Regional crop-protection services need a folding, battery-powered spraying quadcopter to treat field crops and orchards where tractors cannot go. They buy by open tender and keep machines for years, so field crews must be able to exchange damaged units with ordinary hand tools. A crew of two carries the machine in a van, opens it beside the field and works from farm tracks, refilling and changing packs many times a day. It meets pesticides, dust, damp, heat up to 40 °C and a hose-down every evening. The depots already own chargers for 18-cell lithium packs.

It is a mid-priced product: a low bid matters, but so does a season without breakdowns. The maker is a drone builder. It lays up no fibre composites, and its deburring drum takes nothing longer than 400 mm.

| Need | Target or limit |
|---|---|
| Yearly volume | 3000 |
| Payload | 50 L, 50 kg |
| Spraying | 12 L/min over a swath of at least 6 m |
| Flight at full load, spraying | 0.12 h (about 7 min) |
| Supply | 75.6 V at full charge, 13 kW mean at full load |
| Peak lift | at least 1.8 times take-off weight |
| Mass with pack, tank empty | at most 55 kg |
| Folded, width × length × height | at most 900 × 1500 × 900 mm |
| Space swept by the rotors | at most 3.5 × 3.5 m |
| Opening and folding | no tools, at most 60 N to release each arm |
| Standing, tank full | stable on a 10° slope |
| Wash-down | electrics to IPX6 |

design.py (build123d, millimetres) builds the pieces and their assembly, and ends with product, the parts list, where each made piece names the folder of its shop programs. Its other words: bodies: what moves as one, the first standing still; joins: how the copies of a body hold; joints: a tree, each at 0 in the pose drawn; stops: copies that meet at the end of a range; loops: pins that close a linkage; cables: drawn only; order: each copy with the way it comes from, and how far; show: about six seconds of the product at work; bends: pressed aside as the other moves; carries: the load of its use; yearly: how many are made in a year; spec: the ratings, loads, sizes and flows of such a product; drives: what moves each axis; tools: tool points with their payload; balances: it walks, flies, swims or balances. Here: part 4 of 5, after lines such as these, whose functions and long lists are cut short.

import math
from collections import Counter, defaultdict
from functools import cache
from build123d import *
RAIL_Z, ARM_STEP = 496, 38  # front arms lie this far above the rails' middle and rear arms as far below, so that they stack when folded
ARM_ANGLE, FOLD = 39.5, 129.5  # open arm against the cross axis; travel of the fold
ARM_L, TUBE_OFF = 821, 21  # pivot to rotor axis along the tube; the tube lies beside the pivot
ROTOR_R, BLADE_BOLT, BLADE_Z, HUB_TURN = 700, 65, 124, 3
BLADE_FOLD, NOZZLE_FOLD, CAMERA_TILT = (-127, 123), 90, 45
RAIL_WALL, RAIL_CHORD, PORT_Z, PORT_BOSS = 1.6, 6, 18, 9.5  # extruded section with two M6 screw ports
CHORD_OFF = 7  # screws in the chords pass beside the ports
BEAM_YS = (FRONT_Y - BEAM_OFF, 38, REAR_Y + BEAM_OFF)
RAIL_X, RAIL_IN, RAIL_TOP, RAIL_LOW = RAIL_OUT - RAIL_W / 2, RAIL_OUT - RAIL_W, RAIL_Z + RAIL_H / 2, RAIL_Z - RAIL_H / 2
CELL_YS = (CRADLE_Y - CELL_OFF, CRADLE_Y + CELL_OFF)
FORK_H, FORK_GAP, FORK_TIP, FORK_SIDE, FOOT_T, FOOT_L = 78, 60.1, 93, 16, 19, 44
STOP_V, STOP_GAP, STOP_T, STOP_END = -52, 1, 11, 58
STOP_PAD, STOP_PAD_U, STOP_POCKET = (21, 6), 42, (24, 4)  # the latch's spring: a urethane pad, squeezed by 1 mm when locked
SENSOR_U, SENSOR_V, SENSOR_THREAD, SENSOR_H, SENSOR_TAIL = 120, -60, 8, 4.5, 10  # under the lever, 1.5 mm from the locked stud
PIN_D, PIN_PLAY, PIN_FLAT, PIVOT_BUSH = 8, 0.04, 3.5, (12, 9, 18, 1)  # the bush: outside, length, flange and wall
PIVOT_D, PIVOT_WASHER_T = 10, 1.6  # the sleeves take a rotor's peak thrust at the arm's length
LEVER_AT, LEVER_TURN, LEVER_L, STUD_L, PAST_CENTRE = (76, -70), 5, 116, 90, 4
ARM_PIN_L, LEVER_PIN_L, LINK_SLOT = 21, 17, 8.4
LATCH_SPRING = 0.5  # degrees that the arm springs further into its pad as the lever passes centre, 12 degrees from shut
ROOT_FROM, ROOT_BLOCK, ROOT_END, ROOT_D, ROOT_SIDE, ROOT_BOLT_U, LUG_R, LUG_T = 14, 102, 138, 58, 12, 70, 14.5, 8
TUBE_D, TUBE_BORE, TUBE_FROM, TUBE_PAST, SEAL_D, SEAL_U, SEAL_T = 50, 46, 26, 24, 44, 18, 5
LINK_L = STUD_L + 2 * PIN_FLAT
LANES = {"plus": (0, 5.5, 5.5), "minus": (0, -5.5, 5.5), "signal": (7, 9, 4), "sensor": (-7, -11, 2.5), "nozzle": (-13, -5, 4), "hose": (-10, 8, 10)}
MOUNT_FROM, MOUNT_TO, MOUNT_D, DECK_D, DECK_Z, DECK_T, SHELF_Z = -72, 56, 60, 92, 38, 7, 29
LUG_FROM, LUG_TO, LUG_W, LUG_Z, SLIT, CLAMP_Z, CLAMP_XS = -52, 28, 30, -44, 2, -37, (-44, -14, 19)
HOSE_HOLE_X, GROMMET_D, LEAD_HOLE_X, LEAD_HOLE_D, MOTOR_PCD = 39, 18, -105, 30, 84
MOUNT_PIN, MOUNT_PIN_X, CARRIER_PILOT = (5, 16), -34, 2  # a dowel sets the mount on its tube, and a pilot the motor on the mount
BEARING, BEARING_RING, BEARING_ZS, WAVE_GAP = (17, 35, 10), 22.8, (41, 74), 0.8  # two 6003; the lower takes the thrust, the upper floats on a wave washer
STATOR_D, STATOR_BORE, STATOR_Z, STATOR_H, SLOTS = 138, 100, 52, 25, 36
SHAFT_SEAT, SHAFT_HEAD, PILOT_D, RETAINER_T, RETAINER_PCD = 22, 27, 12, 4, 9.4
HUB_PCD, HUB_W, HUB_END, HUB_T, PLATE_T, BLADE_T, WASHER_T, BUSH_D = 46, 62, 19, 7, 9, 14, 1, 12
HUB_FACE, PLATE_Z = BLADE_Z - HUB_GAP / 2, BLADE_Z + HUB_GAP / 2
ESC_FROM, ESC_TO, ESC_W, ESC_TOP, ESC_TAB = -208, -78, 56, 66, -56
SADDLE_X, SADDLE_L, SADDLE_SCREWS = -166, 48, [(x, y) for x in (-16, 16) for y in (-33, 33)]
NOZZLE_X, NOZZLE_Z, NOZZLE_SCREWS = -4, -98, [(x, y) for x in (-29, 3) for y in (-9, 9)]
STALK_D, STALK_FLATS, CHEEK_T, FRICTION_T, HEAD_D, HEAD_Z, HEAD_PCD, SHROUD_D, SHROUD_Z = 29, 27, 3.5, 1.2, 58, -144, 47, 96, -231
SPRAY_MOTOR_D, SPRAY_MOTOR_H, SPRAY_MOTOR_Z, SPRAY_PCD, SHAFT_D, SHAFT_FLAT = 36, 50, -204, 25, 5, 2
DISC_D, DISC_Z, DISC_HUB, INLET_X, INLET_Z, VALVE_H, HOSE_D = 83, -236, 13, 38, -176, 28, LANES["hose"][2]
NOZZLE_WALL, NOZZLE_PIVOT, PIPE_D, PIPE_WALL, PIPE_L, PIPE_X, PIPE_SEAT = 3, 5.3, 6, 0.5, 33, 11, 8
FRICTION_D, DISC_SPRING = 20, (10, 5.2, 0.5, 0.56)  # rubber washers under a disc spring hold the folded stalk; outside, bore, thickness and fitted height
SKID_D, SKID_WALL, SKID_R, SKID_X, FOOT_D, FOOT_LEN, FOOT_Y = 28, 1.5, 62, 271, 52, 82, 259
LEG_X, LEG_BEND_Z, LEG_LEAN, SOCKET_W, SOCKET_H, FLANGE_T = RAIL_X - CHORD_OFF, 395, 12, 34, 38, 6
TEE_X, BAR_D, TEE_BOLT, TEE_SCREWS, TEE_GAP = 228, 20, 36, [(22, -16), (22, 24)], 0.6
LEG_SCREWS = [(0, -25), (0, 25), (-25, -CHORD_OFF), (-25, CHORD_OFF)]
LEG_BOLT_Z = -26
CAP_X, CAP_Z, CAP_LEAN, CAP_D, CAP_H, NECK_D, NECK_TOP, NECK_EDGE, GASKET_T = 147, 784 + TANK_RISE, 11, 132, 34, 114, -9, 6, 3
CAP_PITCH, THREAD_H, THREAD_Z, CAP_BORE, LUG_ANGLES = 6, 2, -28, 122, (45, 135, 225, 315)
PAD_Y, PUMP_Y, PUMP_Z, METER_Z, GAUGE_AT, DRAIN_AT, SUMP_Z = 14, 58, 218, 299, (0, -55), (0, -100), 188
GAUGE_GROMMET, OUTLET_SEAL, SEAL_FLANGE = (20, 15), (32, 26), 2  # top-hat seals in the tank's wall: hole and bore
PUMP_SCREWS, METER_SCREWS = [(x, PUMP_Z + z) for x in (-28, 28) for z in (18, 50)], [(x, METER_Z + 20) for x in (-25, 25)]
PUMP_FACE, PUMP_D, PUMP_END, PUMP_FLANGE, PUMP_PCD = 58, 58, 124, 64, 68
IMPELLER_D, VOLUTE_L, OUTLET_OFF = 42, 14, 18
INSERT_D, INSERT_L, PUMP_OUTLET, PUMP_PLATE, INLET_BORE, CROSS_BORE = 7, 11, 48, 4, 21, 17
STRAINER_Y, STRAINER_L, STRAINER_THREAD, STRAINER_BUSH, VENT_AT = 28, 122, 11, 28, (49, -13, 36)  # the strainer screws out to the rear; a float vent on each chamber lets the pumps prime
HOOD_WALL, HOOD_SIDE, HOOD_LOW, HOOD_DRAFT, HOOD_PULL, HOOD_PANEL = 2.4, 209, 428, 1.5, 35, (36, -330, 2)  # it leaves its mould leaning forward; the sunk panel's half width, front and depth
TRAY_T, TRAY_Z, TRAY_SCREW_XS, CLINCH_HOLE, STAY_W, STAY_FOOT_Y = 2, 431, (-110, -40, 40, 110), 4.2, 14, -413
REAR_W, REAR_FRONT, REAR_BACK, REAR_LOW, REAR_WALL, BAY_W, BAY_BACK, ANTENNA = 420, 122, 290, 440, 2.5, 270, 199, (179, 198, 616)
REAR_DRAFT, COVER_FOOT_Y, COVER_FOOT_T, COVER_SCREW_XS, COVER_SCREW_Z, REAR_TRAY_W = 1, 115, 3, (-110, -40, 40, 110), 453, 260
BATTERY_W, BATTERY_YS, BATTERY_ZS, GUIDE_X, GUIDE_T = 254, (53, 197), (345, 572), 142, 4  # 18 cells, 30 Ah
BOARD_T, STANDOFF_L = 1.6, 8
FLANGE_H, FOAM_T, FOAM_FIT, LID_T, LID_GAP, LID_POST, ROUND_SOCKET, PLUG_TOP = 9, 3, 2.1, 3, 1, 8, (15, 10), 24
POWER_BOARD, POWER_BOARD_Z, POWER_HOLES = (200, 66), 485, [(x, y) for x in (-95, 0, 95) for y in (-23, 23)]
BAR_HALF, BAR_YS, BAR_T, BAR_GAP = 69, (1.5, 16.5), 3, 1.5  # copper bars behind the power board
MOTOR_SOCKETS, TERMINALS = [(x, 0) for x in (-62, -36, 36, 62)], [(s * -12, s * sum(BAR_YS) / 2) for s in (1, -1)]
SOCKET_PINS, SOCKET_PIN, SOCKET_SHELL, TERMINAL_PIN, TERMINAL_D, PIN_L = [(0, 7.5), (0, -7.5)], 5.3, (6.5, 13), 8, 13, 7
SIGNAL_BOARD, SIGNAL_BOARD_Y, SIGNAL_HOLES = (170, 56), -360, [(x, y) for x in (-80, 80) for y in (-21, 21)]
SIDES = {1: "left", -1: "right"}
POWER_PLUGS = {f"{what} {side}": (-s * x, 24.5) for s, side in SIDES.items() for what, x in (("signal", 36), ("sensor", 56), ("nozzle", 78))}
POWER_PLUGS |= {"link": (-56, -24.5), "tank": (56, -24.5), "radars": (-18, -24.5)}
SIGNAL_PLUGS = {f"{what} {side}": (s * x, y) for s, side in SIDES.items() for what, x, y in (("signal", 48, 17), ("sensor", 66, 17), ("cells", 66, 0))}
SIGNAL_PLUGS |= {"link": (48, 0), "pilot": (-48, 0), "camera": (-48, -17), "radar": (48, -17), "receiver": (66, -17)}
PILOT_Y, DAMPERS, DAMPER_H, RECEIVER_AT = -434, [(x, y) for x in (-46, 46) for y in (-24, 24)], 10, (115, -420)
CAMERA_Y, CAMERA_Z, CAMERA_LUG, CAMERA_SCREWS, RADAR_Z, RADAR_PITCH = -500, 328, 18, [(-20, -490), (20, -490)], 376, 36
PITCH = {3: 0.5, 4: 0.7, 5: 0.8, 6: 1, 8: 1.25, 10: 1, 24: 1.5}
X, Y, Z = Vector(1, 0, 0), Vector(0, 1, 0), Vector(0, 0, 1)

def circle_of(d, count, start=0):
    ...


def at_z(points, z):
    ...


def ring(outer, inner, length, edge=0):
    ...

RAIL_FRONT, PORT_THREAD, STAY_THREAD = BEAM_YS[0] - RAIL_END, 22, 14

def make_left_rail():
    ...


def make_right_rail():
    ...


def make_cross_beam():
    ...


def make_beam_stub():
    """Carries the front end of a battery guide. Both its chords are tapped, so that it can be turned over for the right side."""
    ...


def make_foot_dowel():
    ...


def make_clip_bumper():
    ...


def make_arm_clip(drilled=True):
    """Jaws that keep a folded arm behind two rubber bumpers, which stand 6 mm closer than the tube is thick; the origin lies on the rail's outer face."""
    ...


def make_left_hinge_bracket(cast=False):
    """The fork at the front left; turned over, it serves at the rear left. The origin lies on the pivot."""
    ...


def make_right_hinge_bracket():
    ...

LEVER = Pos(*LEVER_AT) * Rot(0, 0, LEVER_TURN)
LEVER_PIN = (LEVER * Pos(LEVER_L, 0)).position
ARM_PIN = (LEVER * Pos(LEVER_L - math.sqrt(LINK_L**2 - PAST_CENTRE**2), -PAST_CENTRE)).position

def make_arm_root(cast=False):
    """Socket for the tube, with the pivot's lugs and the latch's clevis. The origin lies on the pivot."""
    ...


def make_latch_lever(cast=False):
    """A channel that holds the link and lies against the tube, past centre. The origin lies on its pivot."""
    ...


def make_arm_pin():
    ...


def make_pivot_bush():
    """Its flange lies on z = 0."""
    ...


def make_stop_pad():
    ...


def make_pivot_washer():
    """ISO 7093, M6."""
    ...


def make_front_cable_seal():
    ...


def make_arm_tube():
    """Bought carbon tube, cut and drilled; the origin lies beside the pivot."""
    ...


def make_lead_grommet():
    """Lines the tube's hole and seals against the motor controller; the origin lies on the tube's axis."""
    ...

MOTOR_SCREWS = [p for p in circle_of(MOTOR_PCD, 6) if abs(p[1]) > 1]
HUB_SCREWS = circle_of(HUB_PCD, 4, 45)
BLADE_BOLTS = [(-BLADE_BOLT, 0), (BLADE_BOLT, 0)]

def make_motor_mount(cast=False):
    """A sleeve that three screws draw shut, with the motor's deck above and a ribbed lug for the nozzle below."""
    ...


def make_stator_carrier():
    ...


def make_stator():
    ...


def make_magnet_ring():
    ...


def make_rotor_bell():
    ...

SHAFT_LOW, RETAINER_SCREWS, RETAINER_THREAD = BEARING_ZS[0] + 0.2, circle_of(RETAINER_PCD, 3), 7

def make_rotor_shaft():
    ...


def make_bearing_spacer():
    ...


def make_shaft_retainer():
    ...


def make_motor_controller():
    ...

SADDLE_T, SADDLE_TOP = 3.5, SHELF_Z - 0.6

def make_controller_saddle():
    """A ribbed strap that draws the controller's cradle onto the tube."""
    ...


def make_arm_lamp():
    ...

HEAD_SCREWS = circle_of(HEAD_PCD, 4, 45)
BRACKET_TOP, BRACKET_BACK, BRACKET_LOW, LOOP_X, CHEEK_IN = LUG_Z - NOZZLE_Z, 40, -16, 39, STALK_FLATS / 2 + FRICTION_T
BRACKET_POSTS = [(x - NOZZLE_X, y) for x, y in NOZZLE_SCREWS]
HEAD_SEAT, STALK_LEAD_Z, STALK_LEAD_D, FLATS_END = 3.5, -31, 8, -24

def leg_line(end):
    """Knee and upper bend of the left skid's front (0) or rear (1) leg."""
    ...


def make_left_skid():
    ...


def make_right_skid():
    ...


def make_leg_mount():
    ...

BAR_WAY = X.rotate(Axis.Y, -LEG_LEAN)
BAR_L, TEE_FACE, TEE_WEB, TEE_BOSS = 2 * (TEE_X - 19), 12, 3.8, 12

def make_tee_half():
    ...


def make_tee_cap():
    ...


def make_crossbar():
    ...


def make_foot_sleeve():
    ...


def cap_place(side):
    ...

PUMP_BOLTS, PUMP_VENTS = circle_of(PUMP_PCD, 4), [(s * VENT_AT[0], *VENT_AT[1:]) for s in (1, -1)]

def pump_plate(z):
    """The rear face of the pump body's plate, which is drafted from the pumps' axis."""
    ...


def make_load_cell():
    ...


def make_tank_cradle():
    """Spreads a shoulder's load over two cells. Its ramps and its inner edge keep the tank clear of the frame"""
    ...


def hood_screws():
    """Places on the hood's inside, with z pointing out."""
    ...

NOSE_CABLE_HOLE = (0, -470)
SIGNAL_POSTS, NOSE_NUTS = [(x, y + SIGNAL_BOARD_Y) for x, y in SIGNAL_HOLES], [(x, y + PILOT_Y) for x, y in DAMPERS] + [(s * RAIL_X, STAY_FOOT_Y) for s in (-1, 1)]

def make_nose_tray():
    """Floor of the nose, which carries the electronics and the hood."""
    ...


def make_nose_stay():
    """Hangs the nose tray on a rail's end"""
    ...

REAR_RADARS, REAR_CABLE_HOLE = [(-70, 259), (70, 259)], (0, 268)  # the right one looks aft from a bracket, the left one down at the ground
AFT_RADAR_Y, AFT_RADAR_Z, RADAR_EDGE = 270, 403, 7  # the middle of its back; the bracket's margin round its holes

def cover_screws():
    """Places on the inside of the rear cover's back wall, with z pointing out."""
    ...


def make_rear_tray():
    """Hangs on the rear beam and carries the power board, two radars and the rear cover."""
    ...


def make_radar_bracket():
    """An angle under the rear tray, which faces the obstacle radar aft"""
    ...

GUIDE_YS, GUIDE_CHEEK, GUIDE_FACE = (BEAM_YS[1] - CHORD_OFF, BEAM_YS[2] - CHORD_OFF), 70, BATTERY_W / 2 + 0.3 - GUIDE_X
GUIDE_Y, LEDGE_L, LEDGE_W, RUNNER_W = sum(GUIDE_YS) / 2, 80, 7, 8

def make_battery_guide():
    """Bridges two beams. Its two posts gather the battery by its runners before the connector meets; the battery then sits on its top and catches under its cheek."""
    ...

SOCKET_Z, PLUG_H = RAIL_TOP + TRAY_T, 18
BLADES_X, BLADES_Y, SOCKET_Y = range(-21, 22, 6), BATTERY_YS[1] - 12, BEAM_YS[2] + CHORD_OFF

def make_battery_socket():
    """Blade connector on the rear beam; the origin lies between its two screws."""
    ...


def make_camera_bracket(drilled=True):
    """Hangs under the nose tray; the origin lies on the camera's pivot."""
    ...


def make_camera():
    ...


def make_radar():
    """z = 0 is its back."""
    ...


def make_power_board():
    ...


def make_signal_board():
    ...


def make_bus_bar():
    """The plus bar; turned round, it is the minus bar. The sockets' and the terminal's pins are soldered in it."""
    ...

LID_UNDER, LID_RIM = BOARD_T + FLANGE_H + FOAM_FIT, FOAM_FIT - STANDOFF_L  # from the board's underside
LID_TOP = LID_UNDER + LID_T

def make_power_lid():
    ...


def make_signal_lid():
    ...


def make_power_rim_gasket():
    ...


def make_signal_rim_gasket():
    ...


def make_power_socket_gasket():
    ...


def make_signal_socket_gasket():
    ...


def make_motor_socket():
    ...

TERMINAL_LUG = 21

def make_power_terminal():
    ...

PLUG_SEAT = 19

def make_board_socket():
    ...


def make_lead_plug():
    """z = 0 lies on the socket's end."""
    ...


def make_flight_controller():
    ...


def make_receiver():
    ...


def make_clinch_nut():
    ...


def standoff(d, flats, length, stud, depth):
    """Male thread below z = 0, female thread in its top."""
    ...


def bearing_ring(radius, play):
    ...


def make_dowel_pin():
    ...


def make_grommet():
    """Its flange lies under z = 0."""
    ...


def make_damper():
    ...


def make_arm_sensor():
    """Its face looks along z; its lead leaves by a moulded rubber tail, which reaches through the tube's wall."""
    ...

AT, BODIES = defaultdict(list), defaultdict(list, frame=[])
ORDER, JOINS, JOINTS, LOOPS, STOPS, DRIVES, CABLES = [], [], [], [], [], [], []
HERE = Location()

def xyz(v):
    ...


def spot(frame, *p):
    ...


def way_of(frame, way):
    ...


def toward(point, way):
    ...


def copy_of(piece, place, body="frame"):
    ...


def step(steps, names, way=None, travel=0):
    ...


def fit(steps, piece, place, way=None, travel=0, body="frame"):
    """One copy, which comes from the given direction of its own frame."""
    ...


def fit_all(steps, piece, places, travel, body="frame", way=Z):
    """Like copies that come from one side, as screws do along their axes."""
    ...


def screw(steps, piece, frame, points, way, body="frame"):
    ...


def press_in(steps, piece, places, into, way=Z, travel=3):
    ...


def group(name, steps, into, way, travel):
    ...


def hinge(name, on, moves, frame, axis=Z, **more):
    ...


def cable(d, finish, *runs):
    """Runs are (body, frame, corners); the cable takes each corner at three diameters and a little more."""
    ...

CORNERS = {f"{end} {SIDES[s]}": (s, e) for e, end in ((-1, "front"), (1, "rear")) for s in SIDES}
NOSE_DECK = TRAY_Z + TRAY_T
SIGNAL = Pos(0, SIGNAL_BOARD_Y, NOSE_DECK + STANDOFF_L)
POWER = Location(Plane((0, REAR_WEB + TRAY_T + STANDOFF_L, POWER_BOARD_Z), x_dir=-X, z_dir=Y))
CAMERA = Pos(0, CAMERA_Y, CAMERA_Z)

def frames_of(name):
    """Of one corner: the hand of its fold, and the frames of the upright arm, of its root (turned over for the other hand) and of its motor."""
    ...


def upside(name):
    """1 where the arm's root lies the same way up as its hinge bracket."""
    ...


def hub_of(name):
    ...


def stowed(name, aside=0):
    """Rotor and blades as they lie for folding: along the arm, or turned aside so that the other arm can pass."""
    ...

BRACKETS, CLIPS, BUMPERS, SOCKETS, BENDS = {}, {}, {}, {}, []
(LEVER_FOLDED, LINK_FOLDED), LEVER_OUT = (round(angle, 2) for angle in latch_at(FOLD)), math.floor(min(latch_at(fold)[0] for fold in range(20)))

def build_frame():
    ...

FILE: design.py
def build_gear():
    for s, side in SIDES.items():
        mounts = [Pos(s * LEG_X, y, RAIL_LOW) * Rot(0, 0, 90 - 90 * s) for y in BEAM_YS[::2]]
        for mount in mounts:
            fit(ORDER, "Leg mount", mount, -Z, 10)
            screw(ORDER, "Cap screw M4x12", mount, at_z(LEG_SCREWS, -FLANGE_T), -Z)
        steps = []
        skid = fit(steps, f"{side.title()} skid", HERE)
        for y in (-FOOT_Y, FOOT_Y):
            foot = copy_of("Foot sleeve", Pos(s * SKID_X, y, FOOT_D / 2) * Rot(0, 0, 90))
            steps.append({"put": [foot], "along": skid})
            JOINS.append([foot, skid, "glue"])
        group(f"{side} skid", steps, ORDER, -Z, SOCKET_H)
        for mount in mounts:
            screw(ORDER, "Button screw M4x40", mount, [(0, SOCKET_W / 2, LEG_BOLT_Z)], Y)
            screw(ORDER, "Lock nut M4", mount, [(0, -SOCKET_W / 2, LEG_BOLT_Z)], -Y)
    for end in (0, 1):
        knee, top = leg_line(end)
        up = (top - knee).normalized()
        cross = knee + up * ((TEE_X - knee.X) / up.X)
        tees = {}
        for s in SIDES:
            leg = Vector(s * up.X, up.Y, up.Z)
            tees[s] = Location(Plane((s * cross.X, cross.Y, cross.Z), x_dir=X * -s + leg * (s * leg.X), z_dir=leg))
        fit(ORDER, "Crossbar", Location(Plane((0, cross.Y, cross.Z), x_dir=X, z_dir=X.cross(way_of(tees[1], Y)))), Y, 40)
        for s, tee in tees.items():
            half, cap = fit(ORDER, "Tee half", tee, -Y, 20), fit(ORDER, "Tee cap", tee, Y, 20)
            JOINS.extend([name, f"{SIDES[s].title()} skid-1", "clamp"] for name in (half, cap))
            screw(ORDER, "Tapping screw 2.9x13", tee, [(x, TEE_WEB, z) for x, z in TEE_SCREWS], Y)
            screw(ORDER, "Button screw M4x30", tee, [BAR_WAY * TEE_BOLT + Y * TEE_FACE], Y)
            screw(ORDER, "Lock nut M4", tee, [BAR_WAY * TEE_BOLT - Y * TEE_FACE], -Y)


def behind(place):
    """On the far face of a tray's lip, from the place of a cover's screw."""
    return place * Pos(0, 0, -TRAY_T) * Rot(180, 0, 0)


def fill_board(name, board, plugs):
    """Solders a board's round sockets in; returns the steps and the board."""
    steps = []
    pcb = fit(steps, f"{name} board", board)
    for place, socket in zip(places := [board * Pos(*p, BOARD_T) for p in plugs.values()], fit_all(steps, "Board socket", places, 10)):
        JOINS.append([socket, pcb, "solder"])
        SOCKETS[socket] = place * Pos(0, 0, PLUG_SEAT)
    return steps, pcb


def shut_board(steps, name, board, mounting):
    """The lid with its two self-adhesive gaskets; its screws hold the board too, and seal on nylon washers."""
    parts, up = [], way_of(board, Z)
    lid = fit(parts, f"{name} lid", board)
    for gasket, z in (("socket", LID_UNDER), ("rim", LID_RIM)):
        JOINS.append([fit(parts, f"{name} {gasket} gasket", board * Pos(0, 0, z - FOAM_T), -Z, 25), lid, "glue"])
    ORDER.append({"group": f"{name.lower()} lid", "steps": parts})
    steps.append({"put": [f"@{name.lower()} lid"], "path": [xyz(up * 28), [0, 0, 14], xyz(up * 12), [0, 0, 100]]})
    fit_all(steps, "Sealing washer", [board * Pos(*p, LID_TOP) for p in mounting], 5)
    screw(steps, "Button screw M3x20", board, at_z(mounting, LID_TOP + 0.5), Z)


def plug_in(sockets, rise):
    """The plugs are held by their seals and latches"""
    plugs = [copy_of("Lead plug", SOCKETS[socket]) for socket in sockets]
    ORDER.append({"put": plugs, "path": [xyz(way_of(SOCKETS[sockets[0]], Z) * 14), [0, 0, rise]]})
    JOINS.extend([plug, socket, "press"] for plug, socket in zip(plugs, sockets))


def build_nose():
    steps = []
    tray = fit(steps, "Nose tray", HERE)
    nuts = [toward((*p, TRAY_Z), -Z) for p in NOSE_NUTS] + [Pos(*p, NOSE_DECK) for p in CAMERA_SCREWS] + [behind(place) for place in hood_screws()]
    press_in(steps, "Clinch nut", nuts, tray)
    press_in(steps, "Clinch standoff", [Pos(*p, TRAY_Z) for p in SIGNAL_POSTS], tray, -Z, 12)
    JOINS.append([fit(steps, "Grommet", Pos(*NOSE_CABLE_HOLE, TRAY_Z), -Z, 6), tray, "press"])
    group("signal board", fill_board("Signal", SIGNAL, SIGNAL_PLUGS)[0], steps, Z, 10)
    shut_board(steps, "Signal", SIGNAL, SIGNAL_HOLES)
    pilot = Pos(0, PILOT_Y, NOSE_DECK + DAMPER_H)
    fit_all(steps, "Damper", [pilot * Pos(*p, -DAMPER_H) for p in DAMPERS], 8)
    fit(steps, "Flight controller", pilot, Z, 10)
    screw(steps, "Button screw M3x6", pilot, at_z(DAMPERS, 3), Z)
    JOINS.append([fit(steps, "Receiver", Pos(*RECEIVER_AT, NOSE_DECK), Z, 10), tray, "glue"])  # foam tape
    bracket = fit(steps, "Camera bracket", CAMERA, -Z, 10)
    screw(steps, "Cap screw M3x8", HERE, at_z(CAMERA_SCREWS, TRAY_Z - 4), -Z)
    radar = Location(Plane((0, CAMERA_Y - 2, RADAR_Z), x_dir=X, z_dir=-Y))
    fit(steps, "Radar", radar, Z, 10)
    screw(steps, "Cap screw M3x8", radar, [(k * RADAR_PITCH / 2, 0, -4) for k in (-1, 1)], -Z)
    camera = fit(steps, "Camera", CAMERA, -Z, 20, "camera")
    screw(steps, "Cap screw M4x35", CAMERA, [(CAMERA_LUG / 2 + 4.5, 0, 0)], X)
    screw(steps, "Lock nut M4", CAMERA, [(-CAMERA_LUG / 2 - 4.5, 0, 0)], -X)
    hinge("camera tilt", "frame", "camera", CAMERA, X, range=[0, CAMERA_TILT], holds_by=[bracket, camera])
    STOPS.extend({"joint": "camera tilt", "at": at, "between": [camera, bracket]} for at in (0, CAMERA_TILT))
    group("nose", steps, ORDER, -Z, 30)
    screw(ORDER, "Button screw M4x8", HERE, [(x, BEAM_YS[0] - CHORD_OFF, RAIL_LOW - TRAY_T) for x in TRAY_SCREW_XS], -Z)
    for s in SIDES:
        stay = Pos(s * RAIL_X, 0, 0)
        fit(ORDER, "Nose stay", stay, Z, 100)
        screw(ORDER, "Button screw M6x12", stay, [(0, RAIL_FRONT - TRAY_T, RAIL_Z + PORT_Z)], -Y)
        screw(ORDER, "Button screw M3x6", stay, [(0, STAY_FOOT_Y, NOSE_DECK + TRAY_T)], Z)


def build_tail():
    steps = []
    tray = fit(steps, "Rear tray", HERE)
    press_in(steps, "Clinch nut", [behind(place) for place in cover_screws()], tray)
    press_in(steps, "Clinch standoff", [POWER * Pos(*p, -STANDOFF_L - TRAY_T) for p in POWER_HOLES], tray, -Z, 12)
    JOINS.append([fit(steps, "Grommet", Pos(*REAR_CABLE_HOLE, REAR_LOW), -Z, 6), tray, "press"])
    aft, terrain = (Location(Plane((x, y, REAR_LOW), x_dir=X, z_dir=-Z)) for x, y in REAR_RADARS)
    parts, radar_screws = [], [(k * RADAR_PITCH / 2, 0, -TRAY_T) for k in (-1, 1)]
    bracket = fit(parts, "Radar bracket", Pos(aft.position.X, 0, 0))
    press_in(parts, "Clinch nut", [aft * Pos(x, y, TRAY_T) for x, y, z in radar_screws], bracket)
    radar = Location(Plane((aft.position.X, AFT_RADAR_Y, AFT_RADAR_Z), x_dir=X, z_dir=Y))
    fit(parts, "Radar", radar, Z, 10)
    screw(parts, "Button screw M3x6", radar, radar_screws, -Z)
    group("aft radar", parts, steps, -Z, 10)
    screw(steps, "Button screw M3x6", aft, radar_screws, -Z)
    fit(steps, "Radar", terrain, Z, 10)
    screw(steps, "Button screw M3x6", terrain, radar_screws, -Z)
    parts, pcb = fill_board("Power", POWER, POWER_PLUGS)
    sockets, terminals = (fit_all(parts, piece, [POWER * Pos(*p, BOARD_T) for p in places], 10) for piece, places in (("Motor socket", MOTOR_SOCKETS), ("Power terminal", TERMINALS)))
    bars = fit_all(parts, "Bus bar", [POWER * Rot(0, 0, turn) * Pos(0, 0, -BAR_GAP - BAR_T) for turn in (0, 180)], 10, way=-Z)
    JOINS.extend([name, pcb, "solder"] for name in sockets + terminals)
    JOINS.extend([bar, name, "solder"] for bar, terminal in zip(bars, terminals) for name in (*sockets, terminal))
    ORDER.append({"group": "power board", "steps": parts})
    steps.append({"put": ["@power board"], "path": [[0, 10, 0], [0, 0, 100]]})
    shut_board(steps, "Power", POWER, POWER_HOLES)
    group("tail", steps, ORDER, Y, 40)
    fit(ORDER, "Battery socket", Pos(0, SOCKET_Y, SOCKET_Z), Z, 10)
    screw(ORDER, "Button screw M4x8", HERE, [(x, BEAM_YS[2] + CHORD_OFF, SOCKET_Z) for x in TRAY_SCREW_XS[::3]], Z)
    screw(ORDER, "Button screw M4x12", HERE, [(x, BEAM_YS[2] + CHORD_OFF, SOCKET_Z + 4) for x in TRAY_SCREW_XS[1:3]], Z)
    guides = []
    for s in SIDES:
        guide = Pos(s * GUIDE_X, GUIDE_Y, RAIL_TOP) * Rot(0, 0, 90 - 90 * s)
        guides.append(fit(ORDER, "Battery guide", guide, Z, 80))
        screw(ORDER, "Button screw M4x10", HERE, [(s * GUIDE_X, y, RAIL_TOP + GUIDE_T) for y in GUIDE_YS], Z)
    return guides


def build_motor(name, motor, into):
    arm, rotor, steps, spinning = f"arm {name}", f"rotor {name}", [], []
    carrier = fit(steps, "Stator carrier", motor, body=arm)
    bell = fit(spinning, "Rotor bell", hub_of(name), body=rotor)
    shaft, magnets = fit(spinning, "Rotor shaft", motor, Z, 65, rotor), fit(spinning, "Magnet ring", motor, -Z, 45, rotor)
    for z, way in zip(BEARING_ZS, (-Z, Z)):
        outer, inner = copy_of("Bearing outer ring", motor * Pos(0, 0, z), arm), copy_of("Bearing inner ring", motor * Pos(0, 0, z), rotor)
        step(steps, [outer, inner], way, 15)
        JOINS.append([inner, shaft, "press"])
        if way.Z < 0:
            JOINS.append([outer, carrier, "press"])
            fit(steps, "Bearing spacer", motor * Pos(0, 0, z + BEARING[2]), Z, 35, rotor)
            fit(steps, "Wave washer", motor * Pos(0, 0, BEARING_ZS[1] - WAVE_GAP), Z, 15, arm)
    stator = fit(steps, "Stator", motor, Z, 40, arm)
    JOINS.extend([[stator, carrier, "glue"], [magnets, bell, "glue"], [shaft, bell, "press"]])
    group(f"bell {name}", spinning, steps, Z, 50)
    fit(steps, "Shaft retainer", motor * Pos(0, 0, BEARING_ZS[0] - RETAINER_T), -Z, 10, rotor)
    screw(steps, "Cap screw M3x10", motor, at_z(RETAINER_SCREWS, BEARING_ZS[0] - RETAINER_T), -Z, rotor)
    group(f"motor {name}", steps, into, Z, 30)
    screw(into, "Cap screw M4x16", motor, at_z(MOTOR_SCREWS, DECK_Z - DECK_T), -Z, arm)
    hinge(rotor, arm, rotor, motor)
    DRIVES.append({"joint": rotor, "by": [stator, magnets], "rated": 14, "peak": 30, "speed": 18000})


def build_arm(name):
    hand, upright, root_frame, motor = frames_of(name)
    arm, lever_body, link, steps = f"arm {name}", f"lever {name}", f"link {name}", []
    axis = root_frame * Pos(0, -TUBE_OFF)
    root = fit(steps, "Arm root", root_frame, body=arm)
    for s in (1, -1):
        JOINS.append([fit(steps, "Pivot bush", upright * toward((0, 0, s * ROOT_D / 2), Z * s), Z, 10, arm), root, "press"])
    stop = fit(steps, "Stop pad", root_frame * toward((STOP_PAD_U, STOP_V + STOP_POCKET[1], 0), -Y), Z, 6, arm)
    tube = fit(steps, "Arm tube", motor * Pos(-ARM_L, 0), X, ROOT_END, arm)
    screw(steps, "Button screw M5x8", root_frame, [(ROOT_BOLT_U, STOP_V, 0)], -Y, arm)
    fit(steps, "Arm sensor", root_frame * toward((SENSOR_U, SENSOR_V, 0), -Y), Z, SENSOR_THREAD + SENSOR_TAIL + 2, arm)
    saddle = motor * Pos(SADDLE_X, 0)
    mount = fit(steps, "Motor mount", motor, X, 100, arm)
    dowel = fit(steps, "Dowel pin", motor * Pos(MOUNT_PIN_X, 0, DECK_Z - MOUNT_PIN[1]), Z, 18, arm)
    screw(steps, "Cap screw M4x30", motor, [(x, LUG_W / 2, CLAMP_Z) for x in CLAMP_XS], Y, arm)
    lamp = fit(steps, "Arm lamp", motor * toward((MOUNT_TO, 0, 0), X), Z, 10, arm)
    grommet = fit(steps, "Lead grommet", motor * Pos(LEAD_HOLE_X, 0), Z, 15, arm)
    JOINS.extend([[stop, root, "glue"], [tube, root, "glue"], [dowel, mount, "press"], [mount, tube, "clamp"], [lamp, mount, "glue"], [grommet, tube, "press"]])
    if CORNERS[name][1] > 0:
        JOINS.append([fit(steps, "Grommet", motor * Pos(HOSE_HOLE_X, 0, -SHELF_Z), -Z, 25, arm), mount, "press"])
    fit(steps, "Motor controller", motor, Z, 20, arm)
    JOINS.append([fit(steps, "Controller saddle", saddle, -Z, 60, arm), tube, "clamp"])
    screw(steps, "Cap screw M3x10", saddle, at_z(SADDLE_SCREWS, SADDLE_TOP - SADDLE_T), -Z, arm)
    seal = axis * Location(Plane((SEAL_U, 0, 0), x_dir=Y, z_dir=X * upside(name)))
    JOINS.append([fit(steps, f"{name.split()[0].title()} cable seal", seal, -Z * upside(name), 8, arm), root, "press"])  # from the hinge's side, round the leads
    build_motor(name, motor, steps)
    bar = root_frame * Location(Plane(ARM_PIN, x_dir=LEVER_PIN - ARM_PIN, z_dir=Z))
    fit(steps, "Arm pin", bar, Z, ARM_PIN_L + 20, link)
    # The stud backs out of the arm pin in sixths of a turn, 0.12 mm each, until the lever takes 50 N to open; the screw in the lever pin locks it.
    stud = copy_of("Latch stud", bar * Location(Plane((PIN_FLAT, 0, 0), x_dir=Z, z_dir=X)), link)
    steps.append({"put": [stud], "path": [xyz(way_of(bar, X) * 8), xyz(way_of(bar, -Y) * 20)]})
    ORDER.extend([{"group": arm, "steps": steps}, {"put": ["@" + arm], "path": [xyz(way_of(root_frame, Y) * 1.5 * STOP_GAP), xyz(way_of(upright, X) * 130)]}])
    parts = []
    lever = fit(parts, "Latch lever", root_frame * LEVER, body=lever_body)
    fit(parts, "Lever pin", bar * Pos(LINK_L, 0), Z, 20, link)
    group(lever_body, parts, ORDER, way_of(bar, -Y), 40)
    pins = [Pos(spot(root_frame, *p)) for p in ((0, 0), LEVER_AT)]
    fit_all(ORDER, "Pivot sleeve", [p * Pos(0, 0, FORK_H / 2) for p in pins], FORK_H + 2)
    fit_all(ORDER, "Pivot washer", [p * toward((0, 0, -FORK_H / 2), -Z) for p in pins], 5)
    screw(ORDER, "Button screw M6x12", HERE, [spot(p, 0, 0, -FORK_H / 2 - PIVOT_WASHER_T) for p in pins], -Z)
    fit(ORDER, "Button screw M4x12", bar * toward((LINK_L + PIN_FLAT, 0, 0), X), Z, 75, link)
    s, e = CORNERS[name]
    ahead = f"front {SIDES[s]}"
    first = {**stowed(ahead), f"link {ahead}": LINK_FOLDED} if e > 0 else {}
    # The link turns one way from the locked arm to the folded one, so it leads the loop; the lever first swings out over centre and then follows the arm.
    hinge(link, arm, link, bar, range=[LINK_FOLDED, 0], after={**first, **stowed(name)}, holds_by=[lever, tube])
    hinge(f"fold {name}", "frame", arm, root_frame, range=[-LATCH_SPRING, FOLD], holds_by=[lever, tube])  # open by the latch, whose lever lies on the tube past centre; folded by the clip
    hinge(f"latch {name}", "frame", lever_body, root_frame * LEVER, range=[LEVER_OUT, LEVER_FOLDED])
    LOOPS.append({"between": [link, lever_body], "at": xyz(spot(bar, LINK_L, 0)), "axis": [0, 0, 1]})
    BENDS.extend([bumper, tube] for bumper in BUMPERS[s, e])
    STOPS.extend([{"joint": f"fold {name}", "at": 0, "between": [stop, BRACKETS[name]]}, {"joint": f"fold {name}", "at": FOLD, "between": [tube, CLIPS[s, e]]}])


def build_nozzle(name):
    frame, arm = frames_of(name)[3] * Pos(NOZZLE_X, 0, NOZZLE_Z), f"arm {name}"
    nozzle, disc, steps = f"nozzle {name}", f"disc {name}", []
    bracket = fit(ORDER, "Nozzle bracket", frame, -Z, 10, arm)
    screw(ORDER, "Cap screw M3x12", frame, at_z(BRACKET_POSTS, BRACKET_TOP - CHEEK_T), -Z, arm)
    fit(steps, "Nozzle housing", frame, body=nozzle)
    seat = frame * Pos(0, 0, SPRAY_MOTOR_Z)
    unit = [copy_of("Spray motor", seat, nozzle), copy_of("Spray motor shaft", seat, disc)]
    step(steps, unit, Z, 90)
    screw(steps, "Cap screw M3x8", seat, at_z(circle_of(SPRAY_PCD, 2, 90), -NOZZLE_WALL), -Z, nozzle)
    JOINS.append([fit(steps, "Feed pipe", seat * Pos(PIPE_X, 0, PIPE_SEAT - PIPE_L), -Z, PIPE_L + 5, nozzle), unit[0], "glue"])
    fit(steps, "Spray disc", frame * Pos(0, 0, DISC_Z), -Z, 20, disc)
    screw(steps, "Button screw M3x8", frame, [(0, 0, DISC_Z)], -Z, disc)
    fit(steps, "Check valve", frame * Pos(INLET_X, 0, INLET_Z), X, 20, nozzle)
    stalk = fit(steps, "Nozzle stalk", frame, Z, 20, nozzle)
    fit_all(steps, "Tapping screw 2.9x13", [frame * Pos(*p, HEAD_Z + HEAD_SEAT) for p in HEAD_SCREWS], 180, nozzle)
    washers = [fit(steps, "Nozzle washer", frame * toward(Y * s * (STALK_FLATS / 2 - 0.15), Y * s), Z, 5, nozzle) for s in (1, -1)]
    JOINS.extend([washer, stalk, "glue"] for washer in washers)
    group(nozzle, steps, ORDER, -Z, 40)
    cheek = CHEEK_IN + CHEEK_T
    screw(ORDER, "Button screw M5x45", frame, [Y * cheek], Y, arm)
    fit(ORDER, "Plain washer", frame * toward(Y * -cheek, -Y), Z, 10, arm)
    fit(ORDER, "Disc spring", frame * toward(Y * (-cheek - 1), -Y), Z, 10, arm)
    screw(ORDER, "Lock nut M5", frame, [Y * (-cheek - 1 - DISC_SPRING[3])], -Y, arm)
    hinge(nozzle, arm, nozzle, frame, Y, range=[0, NOZZLE_FOLD], holds_by=[washers[0], bracket])
    STOPS.extend({"joint": nozzle, "at": at, "between": [stalk, bracket]} for at in (0, NOZZLE_FOLD))
    hinge(disc, nozzle, disc, seat)
    DRIVES.append({"joint": disc, "by": unit, "rated": 0.3, "peak": 0.7, "speed": 42000})


def build_rotor(name):
    hand, rotor, hub, steps = frames_of(name)[0], f"rotor {name}", hub_of(name), []
    fit(steps, "Hub base", hub, body=rotor)
    for letter, turn in (("a", 0), ("b", 180)):
        eye, body = hub * Rot(0, 0, turn) * Pos(BLADE_BOLT, 0), f"blade {letter} {name}"
        fit(steps, "Blade bush", eye * Pos(0, 0, HUB_FACE), Z, 5, rotor)
        washer = fit(steps, "Blade washer", eye * Pos(0, 0, HUB_FACE), Z, 20, rotor)
        place = eye * Pos(0, 0, BLADE_Z)
        blade = fit(steps, "CW blade" if hand > 0 else "CCW blade", place, Z, 20, body)
        fit(steps, "Blade washer", eye * Pos(0, 0, PLATE_Z - WASHER_T), Z, 5, rotor)
        hinge(body, rotor, body, place, range=sorted(hand * end for end in BLADE_FOLD), holds_by=[washer, blade])
    fit(steps, "Hub plate", hub, Z, 10, rotor)
    screw(steps, "Cap screw M8x40", hub, at_z(BLADE_BOLTS, PLATE_Z + PLATE_T - 3), Z, rotor)
    screw(steps, "Lock nut M8", hub, at_z(BLADE_BOLTS, HUB_FACE - HUB_T), -Z, rotor)
    group(f"propeller {name}", steps, ORDER, Z, 30)
    screw(ORDER, "Cap screw M5x45", hub, at_z(HUB_SCREWS, PLATE_Z + PLATE_T - 5.5), Z, rotor)


PUMP, METER = Pos(0, PUMP_Y, PUMP_Z), Location(Plane((0, PAD_Y + SEAL_FLANGE, METER_Z), x_dir=-X, z_dir=Y))

def build_tank(cradles):
    steps, parts = [], []
    tank = fit(steps, "Tank", HERE)
    press_in(steps, "Tank insert", [toward((x, PAD_Y, z), Y) for x, z in PUMP_SCREWS + METER_SCREWS], tank, Z, 12)
    for piece, at, travel in (("Level gauge", GAUGE_AT, 74), ("Drain spout", DRAIN_AT, 14)):
        seal = fit(steps, "Gauge grommet", Pos(*at, SUMP_Z), -Z, 8)
        JOINS.extend([[seal, tank, "snap"], [fit(steps, piece, Pos(*at, SUMP_Z), -Z, travel), seal, "press"]])
    JOINS.append([fit(steps, "Outlet seal", toward((0, PAD_Y, PUMP_Z), -Y), -Z, 8), tank, "snap"])
    pump = fit(parts, "Pump body", PUMP)
    seats = fit_all(parts, "Air vent", [PUMP * Pos(p) for p in PUMP_VENTS], 10) + [fit(parts, "Strainer bush", PUMP * toward((0, STRAINER_Y - STRAINER_THREAD, 0), Y), Z, 13)]
    JOINS.extend([name, pump, "glue"] for name in seats)
    for s, side in SIDES.items():
        face, body, unit = PUMP * Location(Plane((s * PUMP_FACE, 0, 0), x_dir=Y, z_dir=X * s)), f"impeller {side}", []
        JOINS.append([fit(parts, "Push fitting", PUMP * Pos(s * PUMP_OUTLET, OUTLET_OFF, VENT_AT[2]), Z, 12), pump, "glue"])
        fit(parts, "Pump O-ring", face * Pos(0, 0, -0.75), Z, 5)
        motor = [copy_of("Pump motor", face), copy_of("Pump motor shaft", face, body)]
        step(unit, motor)
        fit(unit, "Impeller", face * Pos(0, 0, 1 - VOLUTE_L), -Z, 10, body)
        screw(unit, "Button screw M3x8", face, [(0, 0, 3 - VOLUTE_L)], -Z, body)
        group(f"pump {side}", unit, parts, X * s, 20)
        screw(parts, "Tapping screw 2.9x13", face, at_z(PUMP_BOLTS, 4), Z)
        hinge(body, "frame", body, face)
        DRIVES.append({"joint": body, "by": motor, "rated": 0.095, "peak": 0.2, "speed": 48000})
    group("pumps", parts, steps, Y, 30)
    screw(steps, "Cap screw M4x12", HERE, [(x, PUMP_Y + pump_plate(z - PUMP_Z - 1), z) for x, z in PUMP_SCREWS], Y)
    fit(steps, "Strainer", PUMP * toward((0, STRAINER_Y, 0), Y), Z, STRAINER_L + 2)
    meter = fit(steps, "Flow meter", METER, Z, 10)
    screw(steps, "Button screw M4x10", HERE, [(x, PAD_Y + SEAL_FLANGE + 4, z) for x, z in METER_SCREWS], Y)
    # With the battery out and two hoses and one plug drawn off, the tank lifts out with its pumps.
    group("tank", steps, ORDER, Z, 480)
    JOINS.extend([tank, cradle, "rests"] for cradle in cradles)
    SOCKETS[meter] = METER * Pos(0, 5, 31)
    plug_in([meter], 10)
    for s, side in SIDES.items():
        place, body, steps = cap_place(s), f"cap {side}", []
        cap = fit(steps, "Filler cap", place, body=body)
        JOINS.append([fit(steps, "Cap gasket", place * Pos(0, 0, NECK_TOP), -Z, 30, body), cap, "press"])  # stretched over the cap's spigot
        JOINS.append([fit(steps, "Vent valve", place * Pos(0, 0, 0.5), Z, 12, body), cap, "press"])
        group(body, steps, ORDER, way_of(place, Z), 30)
        ORDER[-1] |= {"lead": CAP_PITCH, "at": xyz(place.position)}
        JOINTS.append({"name": body, "type": "screw", "on": "frame", "moves": body, "at": xyz(place.position), "axis": xyz(way_of(place, Z)), "pitch": CAP_PITCH, "range": [0, 900], "comes_out": True})


def build_covers():
    plugs = fit_all(ORDER, "Motor plug", [POWER * Pos(*p, BOARD_T) for p in MOTOR_SOCKETS], 12)
    JOINS.extend([plug, plug.replace("plug", "socket"), "press"] for plug in plugs)  # held by their sprung contacts
    plug_in(list(SOCKETS)[:len(SIGNAL_PLUGS)], 100)
    plug_in(list(SOCKETS)[len(SIGNAL_PLUGS):], 120)
    steps, (x, y, z) = [], ANTENNA
    fit(steps, "Rear cover", HERE)
    fit_all(steps, "Antenna", [Pos(s * x, y, z) for s in SIDES], 40)
    screw(steps, "Button screw M4x10", HERE, [(s * x, y, z - REAR_WALL) for s in SIDES], -Z)
    group("rear cover", steps, ORDER, Z, 120)
    screw(ORDER, "Button screw M4x8", HERE, [(s * (RAIL_X + CHORD_OFF), COVER_FOOT_Y, RAIL_TOP + COVER_FOOT_T) for s in SIDES], Z)
    fit_all(ORDER, "Button screw M3x6", [place * Pos(0, 0, REAR_WALL) for place in cover_screws()], 7)
    fit(ORDER, "Hood", HERE, Z, 160)
    for place in hood_screws():
        screw(ORDER, "Button screw M3x6", place, [(0, 0, HOOD_WALL)], Z)


CRADLES = build_frame()
build_gear()
build_nose()
GUIDES = build_tail()
for corner_name in CORNERS:
    build_arm(corner_name)
for corner_name in list(CORNERS)[2:]:
    build_nozzle(corner_name)
build_covers()
build_tank(CRADLES)
BATTERY = fit(ORDER, "Battery", HERE, Z, 300)
JOINS.extend([BATTERY, guide, "snap"] for guide in GUIDES)  # the pack's spring catches
for corner_name in CORNERS:
    build_rotor(corner_name)


# ---- Cables and hoses
RED, DARK, HOSE = "red rubber", "black rubber", "white plastic"
PLUG_Y = spot(POWER, 0, 0, BOARD_T + PLUG_TOP).Y
VOLTS, LINK_PINS = 75.6, "V_LINK GND +12V CAN_H CAN_L THROTTLE_RL THROTTLE_RR LOCK_RL LOCK_RR GND"


def rear_plug(name):
    return spot(POWER, *POWER_PLUGS[name], BOARD_T + PLUG_TOP)


def front_plug(name):
    return spot(SIGNAL, *SIGNAL_PLUGS[name], BOARD_T + PLUG_TOP)


def on_frame(*points):
    return "frame", HERE, [tuple(p) for p in points]


def down_arm(name, lane, start=None, out=-50):
    """One of LANES, from the motor controller (or from start, in the motor's frame) along the tube, through the seal and through the hinge's window."""
    hand, upright, root, motor = frames_of(name)
    (v, z, d), up = LANES[lane], upside(name)
    place = (hand * v, up * hand * z)
    inside = start or [(LEAD_HOLE_X - 0.7 * place[1], place[0], SHELF_Z), (LEAD_HOLE_X - 0.7 * place[1],)]
    return [(f"arm {name}", motor, [(p[0], *place) if len(p) == 1 else p for p in inside] + [(60 - ARM_L, *place), (ROOT_FROM - 2 - ARM_L, *place)]),
            ("frame", root, [(u, v - TUBE_OFF, up * (0.5 * z + 7.5)) for u in (-16, out)])]


def waves(y, d):
    """Corners of a hose or lead that snakes up and down in the tube: 50 mm of slack, which the folding nozzle draws on."""
    return [(-140, y, 0), *((-168 - 55 * k, y, (12 + 0.8 * d) * (-1) ** (k + 1)) for k in range(9))]


def wire_arm(name):
    s, e = CORNERS[name]
    side, arm, (hand, upright, root, motor) = SIDES[s], f"arm {name}", frames_of(name)
    socket = Vector(s * (MOTOR_SOCKETS[3][0] if e > 0 else MOTOR_SOCKETS[2][0]), PLUG_Y, POWER_BOARD_Z + MOTOR_SOCKETS[0][1])
    # Behind its hinge each lead makes a bow, which gives the length that the folding arm draws round the pivot.
    for k, (lane, finish) in enumerate((("plus", RED), ("minus", DARK))):
        z = socket.Z + SOCKET_PINS[k][1]
        if e < 0:
            x = s * (182.5 - 6.5 * k)
            run = [(x, -205, 531), (x, 150, 531), (x, 190, 590), (s * (165 - 8 * k), 245, 555), (s * 140, 268, 515 - 12 * k), (s * 85, 281, 503 - 18 * k), (socket.X, 281, z)]
        else:
            run = [(s * (158 - 7 * k), 150, 444), (s * (150 - 7 * k), 170, 400), (s * (150 - 7 * k), 215, 425), (s * (150 - 7 * k), 262, 462), (s * 110, 279, z - 6), (socket.X, 282, z)]
        cable(LANES[lane][2], finish, *down_arm(name, lane), on_frame(*run, (socket.X, PLUG_Y, z)))
    across = hand * (SENSOR_V + TUBE_OFF + SENSOR_THREAD + SENSOR_TAIL)
    sensor = down_arm(name, "sensor", [(SENSOR_U - ARM_L, across, 0), (SENSOR_U - ARM_L, -hand * 11, 0), (SENSOR_U - ARM_L - 30,)])
    if e < 0:
        end = front_plug(f"signal {side}")
        cable(4, DARK, *down_arm(name, "signal", out=-52), on_frame((s * 172, -252, 552), (s * 140, -305, 590), (s * 70, -325, 595), (end.X, end.Y, 500), end))
        end = front_plug(f"sensor {side}")
        cable(2.5, DARK, *sensor, on_frame((s * 174, -256, 548), (s * 142, -305, 585), (s * 80, -325, 590), (end.X, end.Y, 500), end))
    else:
        end = rear_plug(f"signal {side}")
        cable(4, DARK, *down_arm(name, "signal"), on_frame((s * 160, 136, 425), (s * 158, 170, 392), (s * 158, 215, 425), (s * 158, 268, 470), (s * 125, 277, 521), (s * 60, 277, 521), (end.X, 277, end.Z), end))
        end = rear_plug(f"sensor {side}")
        cable(2.5, DARK, *sensor, on_frame((s * 163, 140, 430), (s * 168, 170, 386), (s * 168, 215, 425), (s * 168, 268, 478), (s * 125, 273, 517), (s * 72, 273, 517), (end.X, 273, end.Z), end))
        head = frames_of(name)[3] * Pos(NOZZLE_X, 0, NOZZLE_Z)
        out = HOSE_HOLE_X - NOZZLE_X
        end = rear_plug(f"nozzle {side}")
        cable(4, DARK, (f"nozzle {name}", head, [(0, 0, SPRAY_MOTOR_Z + SPRAY_MOTOR_H), (0, 0, STALK_LEAD_Z), (26, hand * 1, STALK_LEAD_Z), (out, hand * 8, 0)]),
              *down_arm(name, "nozzle", [(HOSE_HOLE_X + 3, hand * 8, -66), (HOSE_HOLE_X + 3.5, hand * 4, -40), (HOSE_HOLE_X + 3.5, hand * 4, 14), (-20, hand * 10, 10), (-80, hand * 13, 0), *waves(hand * 12, 4), (-660, -hand * 6, -15), (-720,)]),
              on_frame((s * 172, 160, 440), (s * 164, 168, 410), (s * 164, 192, 392), (s * 164, 215, 425), (s * 164, 268, 478), (s * 125, 277, end.Z), (end.X, 277, end.Z), end))
        meter = spot(METER, -s * 66, 0, 14)
        cable(HOSE_D, HOSE, (f"nozzle {name}", head, [(INLET_X, 0, INLET_Z + VALVE_H - 14), (INLET_X, 0, INLET_Z + VALVE_H + 14), (22, 0, -104), (22, 0, -74), (out + 18, 0, -22)]),
              *down_arm(name, "hose", [(HOSE_HOLE_X + 2, -hand * 1.5, -84), (HOSE_HOLE_X + 2, -hand * 1.5, 4), (-70, -hand * 10, 0), *waves(-hand * 10, HOSE_D), (-663,)]),
              on_frame((s * 165, 140, 415), (s * 190, 100, 350), (s * 150, meter.Y + 8, METER_Z + 8), (s * 100, meter.Y, METER_Z), meter))
    for y in (-7, 0, 7):
        cable(5.5, DARK, (arm, motor, [(ESC_TO, y, DECK_Z + 6.2), (-64, y, DECK_Z + 6.2), (-56, y, STATOR_Z - 4)]))
    cable(2.5, DARK, (arm, motor, [(LEAD_HOLE_X + 8, -hand * 5, SHELF_Z), (LEAD_HOLE_X + 8, -hand * 5, 18), (MOUNT_TO - 8, 0, 18)]))


def wire_frame():
    for (x, y), finish in zip(TERMINALS, (RED, DARK)):
        end = spot(POWER, x, y + 5, BOARD_T + TERMINAL_LUG)
        cable(10, finish, on_frame((end.X, SOCKET_Y + 10, SOCKET_Z + 11), (end.X, end.Y, SOCKET_Z + 11), end))
    a, b = front_plug("link"), rear_plug("link")
    cable(4, DARK, on_frame(a, (a.X, a.Y, 537), (120, -296, 540), (158, -274, 545), (177, -232, 547), (177, -190, 537.5), (177, 30, 537.5), (168, 235, 538), (150, 256, 525), (130, 266, b.Z), (b.X + 25, 277, b.Z), (b.X, 277, b.Z), b))
    for s, side in SIDES.items():
        x, y, z = ANTENNA
        cable(2.5, DARK, on_frame((s * x, y + 9, z), (s * x, y + 9, 560), (s * 165, 150, 542), (s * 182, 40, 538), (s * 182, -190, 538), (s * 180, -230, 558), (s * 158, -282, 556), (s * 110, -312, 533), (s * 24, -380, 505), (s * 14, -398, 480), (s * 14, -398, 454), (s * 14, PILOT_Y + 28, 454)))
        end = front_plug(f"cells {side}")
        for k, y in enumerate(CELL_YS):
            cable(2, DARK, on_frame((s * (RAIL_X - 1), y - 10, 537), (s * (RAIL_X - 1), y - 24, 537), (s * (188 - 2.4 * k), y - 44, 536), (s * (188 - 2.4 * k), -200, 536),
                                    (s * 178, -228, 550 + 3 * k), (s * 160, -275, 550 + 3 * k), (s * 115, -300, 545 + 3 * k), (end.X + 2 * k - 1, end.Y, 495), end + X * (2 * k - 1)))
        top = spot(PUMP, s * PUMP_OUTLET, OUTLET_OFF, 50)
        cable(HOSE_D, HOSE, on_frame(top, (top.X, top.Y, METER_Z), (top.X, PAD_Y + 24, METER_Z)))
        cable(4, DARK, on_frame((s * 104, PUMP_Y + 12, PUMP_Z + 26.4), (s * 106, PUMP_Y + 26, PUMP_Z + 60), (s * 70, 62, 325), (s * 18, 62, METER_Z + 8), spot(METER, -s * 18, 8, 26)))
        x, y = REAR_RADARS[s > 0]
        end = rear_plug("radars")
        cable(2.5, DARK, on_frame((x - s * 28, y + 9 if s > 0 else AFT_RADAR_Y + 6, REAR_LOW - 12), (s * 4, y + 9, REAR_LOW - 12), (s * 4, y + 9, 450), (end.X + s * 1.3, 276, end.Z), end + X * s * 1.3))
    end = rear_plug("tank")
    cable(4, DARK, on_frame(spot(METER, 0, 5, 36), (0, 75, METER_Z + 5), (0, 110, 330), (0, 215, 330), (0, 272, 400), (0, 272, 455), (-30, 277, end.Z), (end.X, 277, end.Z), end))
    cable(2.5, DARK, on_frame((*GAUGE_AT, SUMP_Z - 9), (*GAUGE_AT, SUMP_Z - 19), (22, 82, SUMP_Z - 14), (22, 82, 260), (10, 60, METER_Z - 8), spot(METER, -10, -8, 26)))
    end = front_plug("pilot")
    cable(4, DARK, on_frame(end, end + Z * 30, (0, -398, 490), (0, -398, 454), (0, PILOT_Y + 23, 454)))
    end = front_plug("receiver")
    cable(2.5, DARK, on_frame(end, end + Z * 16, (RECEIVER_AT[0], end.Y, end.Z + 16), (RECEIVER_AT[0], end.Y, NOSE_DECK + 7), (RECEIVER_AT[0], RECEIVER_AT[1] + 27, NOSE_DECK + 7)))
    hole = NOSE_CABLE_HOLE[1]
    end = front_plug("camera")
    cable(3, DARK, on_frame(end, end + Z * 32, (-3, hole, end.Z + 32), (-3, hole, 400), (-3, hole + 8, 345)), ("camera", CAMERA, [(-3, 34, -24), (-3, 14, -24)]))
    end = front_plug("radar")
    cable(3, DARK, on_frame(end, end + Z * 32, (3, hole, end.Z + 32), (2, hole, 400), (2, CAMERA_Y - 1, 400)))


for corner_name in CORNERS:
    wire_arm(corner_name)
wire_frame()


def thread(d, start, end, male=False):
    return {"male": male, "d": d, "pitch": PITCH[d], "from": xyz(start), "to": xyz(end)}


def sockets(d, points, depth):
    return [thread(d, p, Vector(p) + Z * depth) for p in points]


def made(folder, material, finish, **more):
    return {"folder": folder, "material": material, "finish": finish, **more}


def bought(name, finish, material, grams, **more):
    return {"bought": name, "finish": finish, "material": material, "grams": grams, **more}


ALU, STEEL, NYLON, ANODISED, BLACK, GREY = "aluminium 6061-T6", "stainless steel 303", "PA6-GF30", "#232325 anodised", "#2a2a2c plastic", "#8f9092 plastic"
CAST_ALU, PAINTED = "aluminium A380", "#232325 paint"
MOTOR = "frameless brushless outer-rotor motor 138 x 25, 45 rpm/V, 18 cells, 14 N m rated, 30 N m peak"
SPRAY_MOTOR, PUMP_MOTOR = "sealed liquid-cooled brushless motor 36 x 50 with driver, 75 V 500 W, 7000 rpm", "brushless pump motor 58 x 66 with shaft seal and driver, 75 V 80 W, 8000 rpm"
BALL_BEARING = "sealed ball bearing 6003-2RS C3, 17 x 35 x 10"
FASTENERS = {"Cap screw": "ISO4762", "Button screw": "ISO7380", "Sunk screw": "ISO10642", "Tapping screw": "TAPPING", "Lock nut": "ISO10511"}


def fastener(name):
    """Stainless steel throughout; every machine screw is locked, and those of the frame's corners are of the stronger grade."""
    kind, size = name.rsplit(" ", 1)
    grade = "" if "nut" in kind else " A2" if "Tapping" in kind else (" A4-80" if size.startswith("M6") else " A2") + " with locking patch"
    return {"bought": f"{FASTENERS[kind]} {size}{grade}", "finish": "stainless steel"}


def copies(name, piece):
    return [place * piece for place in AT[name]]


if __name__ == "__main__":
    assembly = Compound(children=[
        *copies("Left rail", make_left_rail()),  # Left rail
        *copies("Cross beam", make_cross_beam()),  # Cross beam
        *copies("Right rail", make_right_rail()),  # Right rail
        *copies("Beam stub", make_beam_stub()),  # Beam stub
        *copies("Foot dowel", make_foot_dowel()),  # Foot dowel
        *copies("Foot washer", make_pivot_washer()),  # Foot washer
        *copies("Left hinge bracket", make_left_hinge_bracket()),  # Left hinge bracket
        *copies("Arm sensor", make_arm_sensor()),  # Arm sensor
        *copies("Arm clip", make_arm_clip()),  # Arm clip
        *copies("Clip bumper", make_clip_bumper()),  # Clip bumper
        *copies("Right hinge bracket", make_right_hinge_bracket()),  # Right hinge bracket
        *copies("Load cell", make_load_cell()),  # Load cell
        *copies("Tank cradle", make_tank_cradle()),  # Tank cradle
        *copies("Leg mount", make_leg_mount()),  # Leg mount
        *copies("Left skid", make_left_skid()),  # Left skid
        *copies("Foot sleeve", make_foot_sleeve()),  # Foot sleeve
        *copies("Right skid", make_right_skid()),  # Right skid
        *copies("Crossbar", make_crossbar()),  # Crossbar
        *copies("Tee half", make_tee_half()),  # Tee half
        *copies("Tee cap", make_tee_cap()),  # Tee cap
        *copies("Nose tray", make_nose_tray()),  # Nose tray
        *copies("Clinch nut", make_clinch_nut()),  # Clinch nut
        *copies("Clinch standoff", ring(CLINCH_HOLE, 3, STANDOFF_L + TRAY_T)),  # Clinch standoff
        *copies("Grommet", make_grommet()),  # Grommet
        *copies("Signal board", make_signal_board()),  # Signal board
        *copies("Damper", make_damper()),  # Damper
        *copies("Flight controller", make_flight_controller()),  # Flight controller
        *copies("Receiver", make_receiver()),  # Receiver
        *copies("Camera bracket", make_camera_bracket()),  # Camera bracket
        *copies("Radar", make_radar()),  # Radar
        *copies("Camera", make_camera()),  # Camera
        *copies("Nose stay", make_nose_stay()),  # Nose stay
        *copies("Rear tray", make_rear_tray()),  # Rear tray
        *copies("Radar bracket", make_radar_bracket()),  # Radar bracket
        *copies("Power board", make_power_board()),  # Power board
        *copies("Motor socket", make_motor_socket()),  # Motor socket
        *copies("Power terminal", make_power_terminal()),  # Power terminal
        *copies("Bus bar", make_bus_bar()),  # Bus bar
        *copies("Board socket", make_board_socket()),  # Board socket
        *copies("Lead plug", make_lead_plug()),  # Lead plug
        *copies("Power lid", make_power_lid()),  # Power lid
        *copies("Signal lid", make_signal_lid()),  # Signal lid
        *copies("Power rim gasket", make_power_rim_gasket()),  # Power rim gasket
        *copies("Signal rim gasket", make_signal_rim_gasket()),  # Signal rim gasket
        *copies("Power socket gasket", make_power_socket_gasket()),  # Power socket gasket
        *copies("Signal socket gasket", make_signal_socket_gasket()),  # Signal socket gasket
        *copies("Sealing washer", ring(7, 3.2, 0.5)),  # Sealing washer
        *copies("Battery socket", make_battery_socket()),  # Battery socket
        *copies("Battery guide", make_battery_guide()),  # Battery guide
        *copies("Arm root", make_arm_root()),  # Arm root
        *copies("Front cable seal", make_front_cable_seal()),  # Front cable seal
        *copies("Arm tube", make_arm_tube()),  # Arm tube
        *copies("Motor mount", make_motor_mount()),  # Motor mount
        *copies("Arm lamp", make_arm_lamp()),  # Arm lamp
        *copies("Motor controller", make_motor_controller()),  # Motor controller
        *copies("Controller saddle", make_controller_saddle()),  # Controller saddle
        *copies("Stator carrier", make_stator_carrier()),  # Stator carrier
        *copies("Rotor bell", make_rotor_bell()),  # Rotor bell
        *copies("Rotor shaft", make_rotor_shaft()),  # Rotor shaft
        *copies("Magnet ring", make_magnet_ring()),  # Magnet ring
        *copies("Bearing outer ring", bearing_ring(BEARING[1] / 2, 0.05)),  # Bearing outer ring
        *copies("Bearing inner ring", bearing_ring(BEARING[0] / 2, 0)),  # Bearing inner ring
        *copies("Bearing spacer", make_bearing_spacer()),  # Bearing spacer
        *copies("Stator", make_stator()),  # Stator
        *copies("Shaft retainer", make_shaft_retainer()),  # Shaft retainer
        *copies("Arm pin", make_arm_pin()),  # Arm pin
        *copies("Latch stud", standoff(4, 6, STUD_L, 6, 9)),  # Latch stud
        *copies("Pivot bush", make_pivot_bush()),  # Pivot bush
        *copies("Stop pad", make_stop_pad()),  # Stop pad
        *copies("Dowel pin", make_dowel_pin()),  # Dowel pin
        *copies("Lead grommet", make_lead_grommet()),  # Lead grommet
        *copies("Wave washer", ring(34.5, 28, WAVE_GAP)),  # Wave washer
        *copies("Latch lever", make_latch_lever()),  # Latch lever
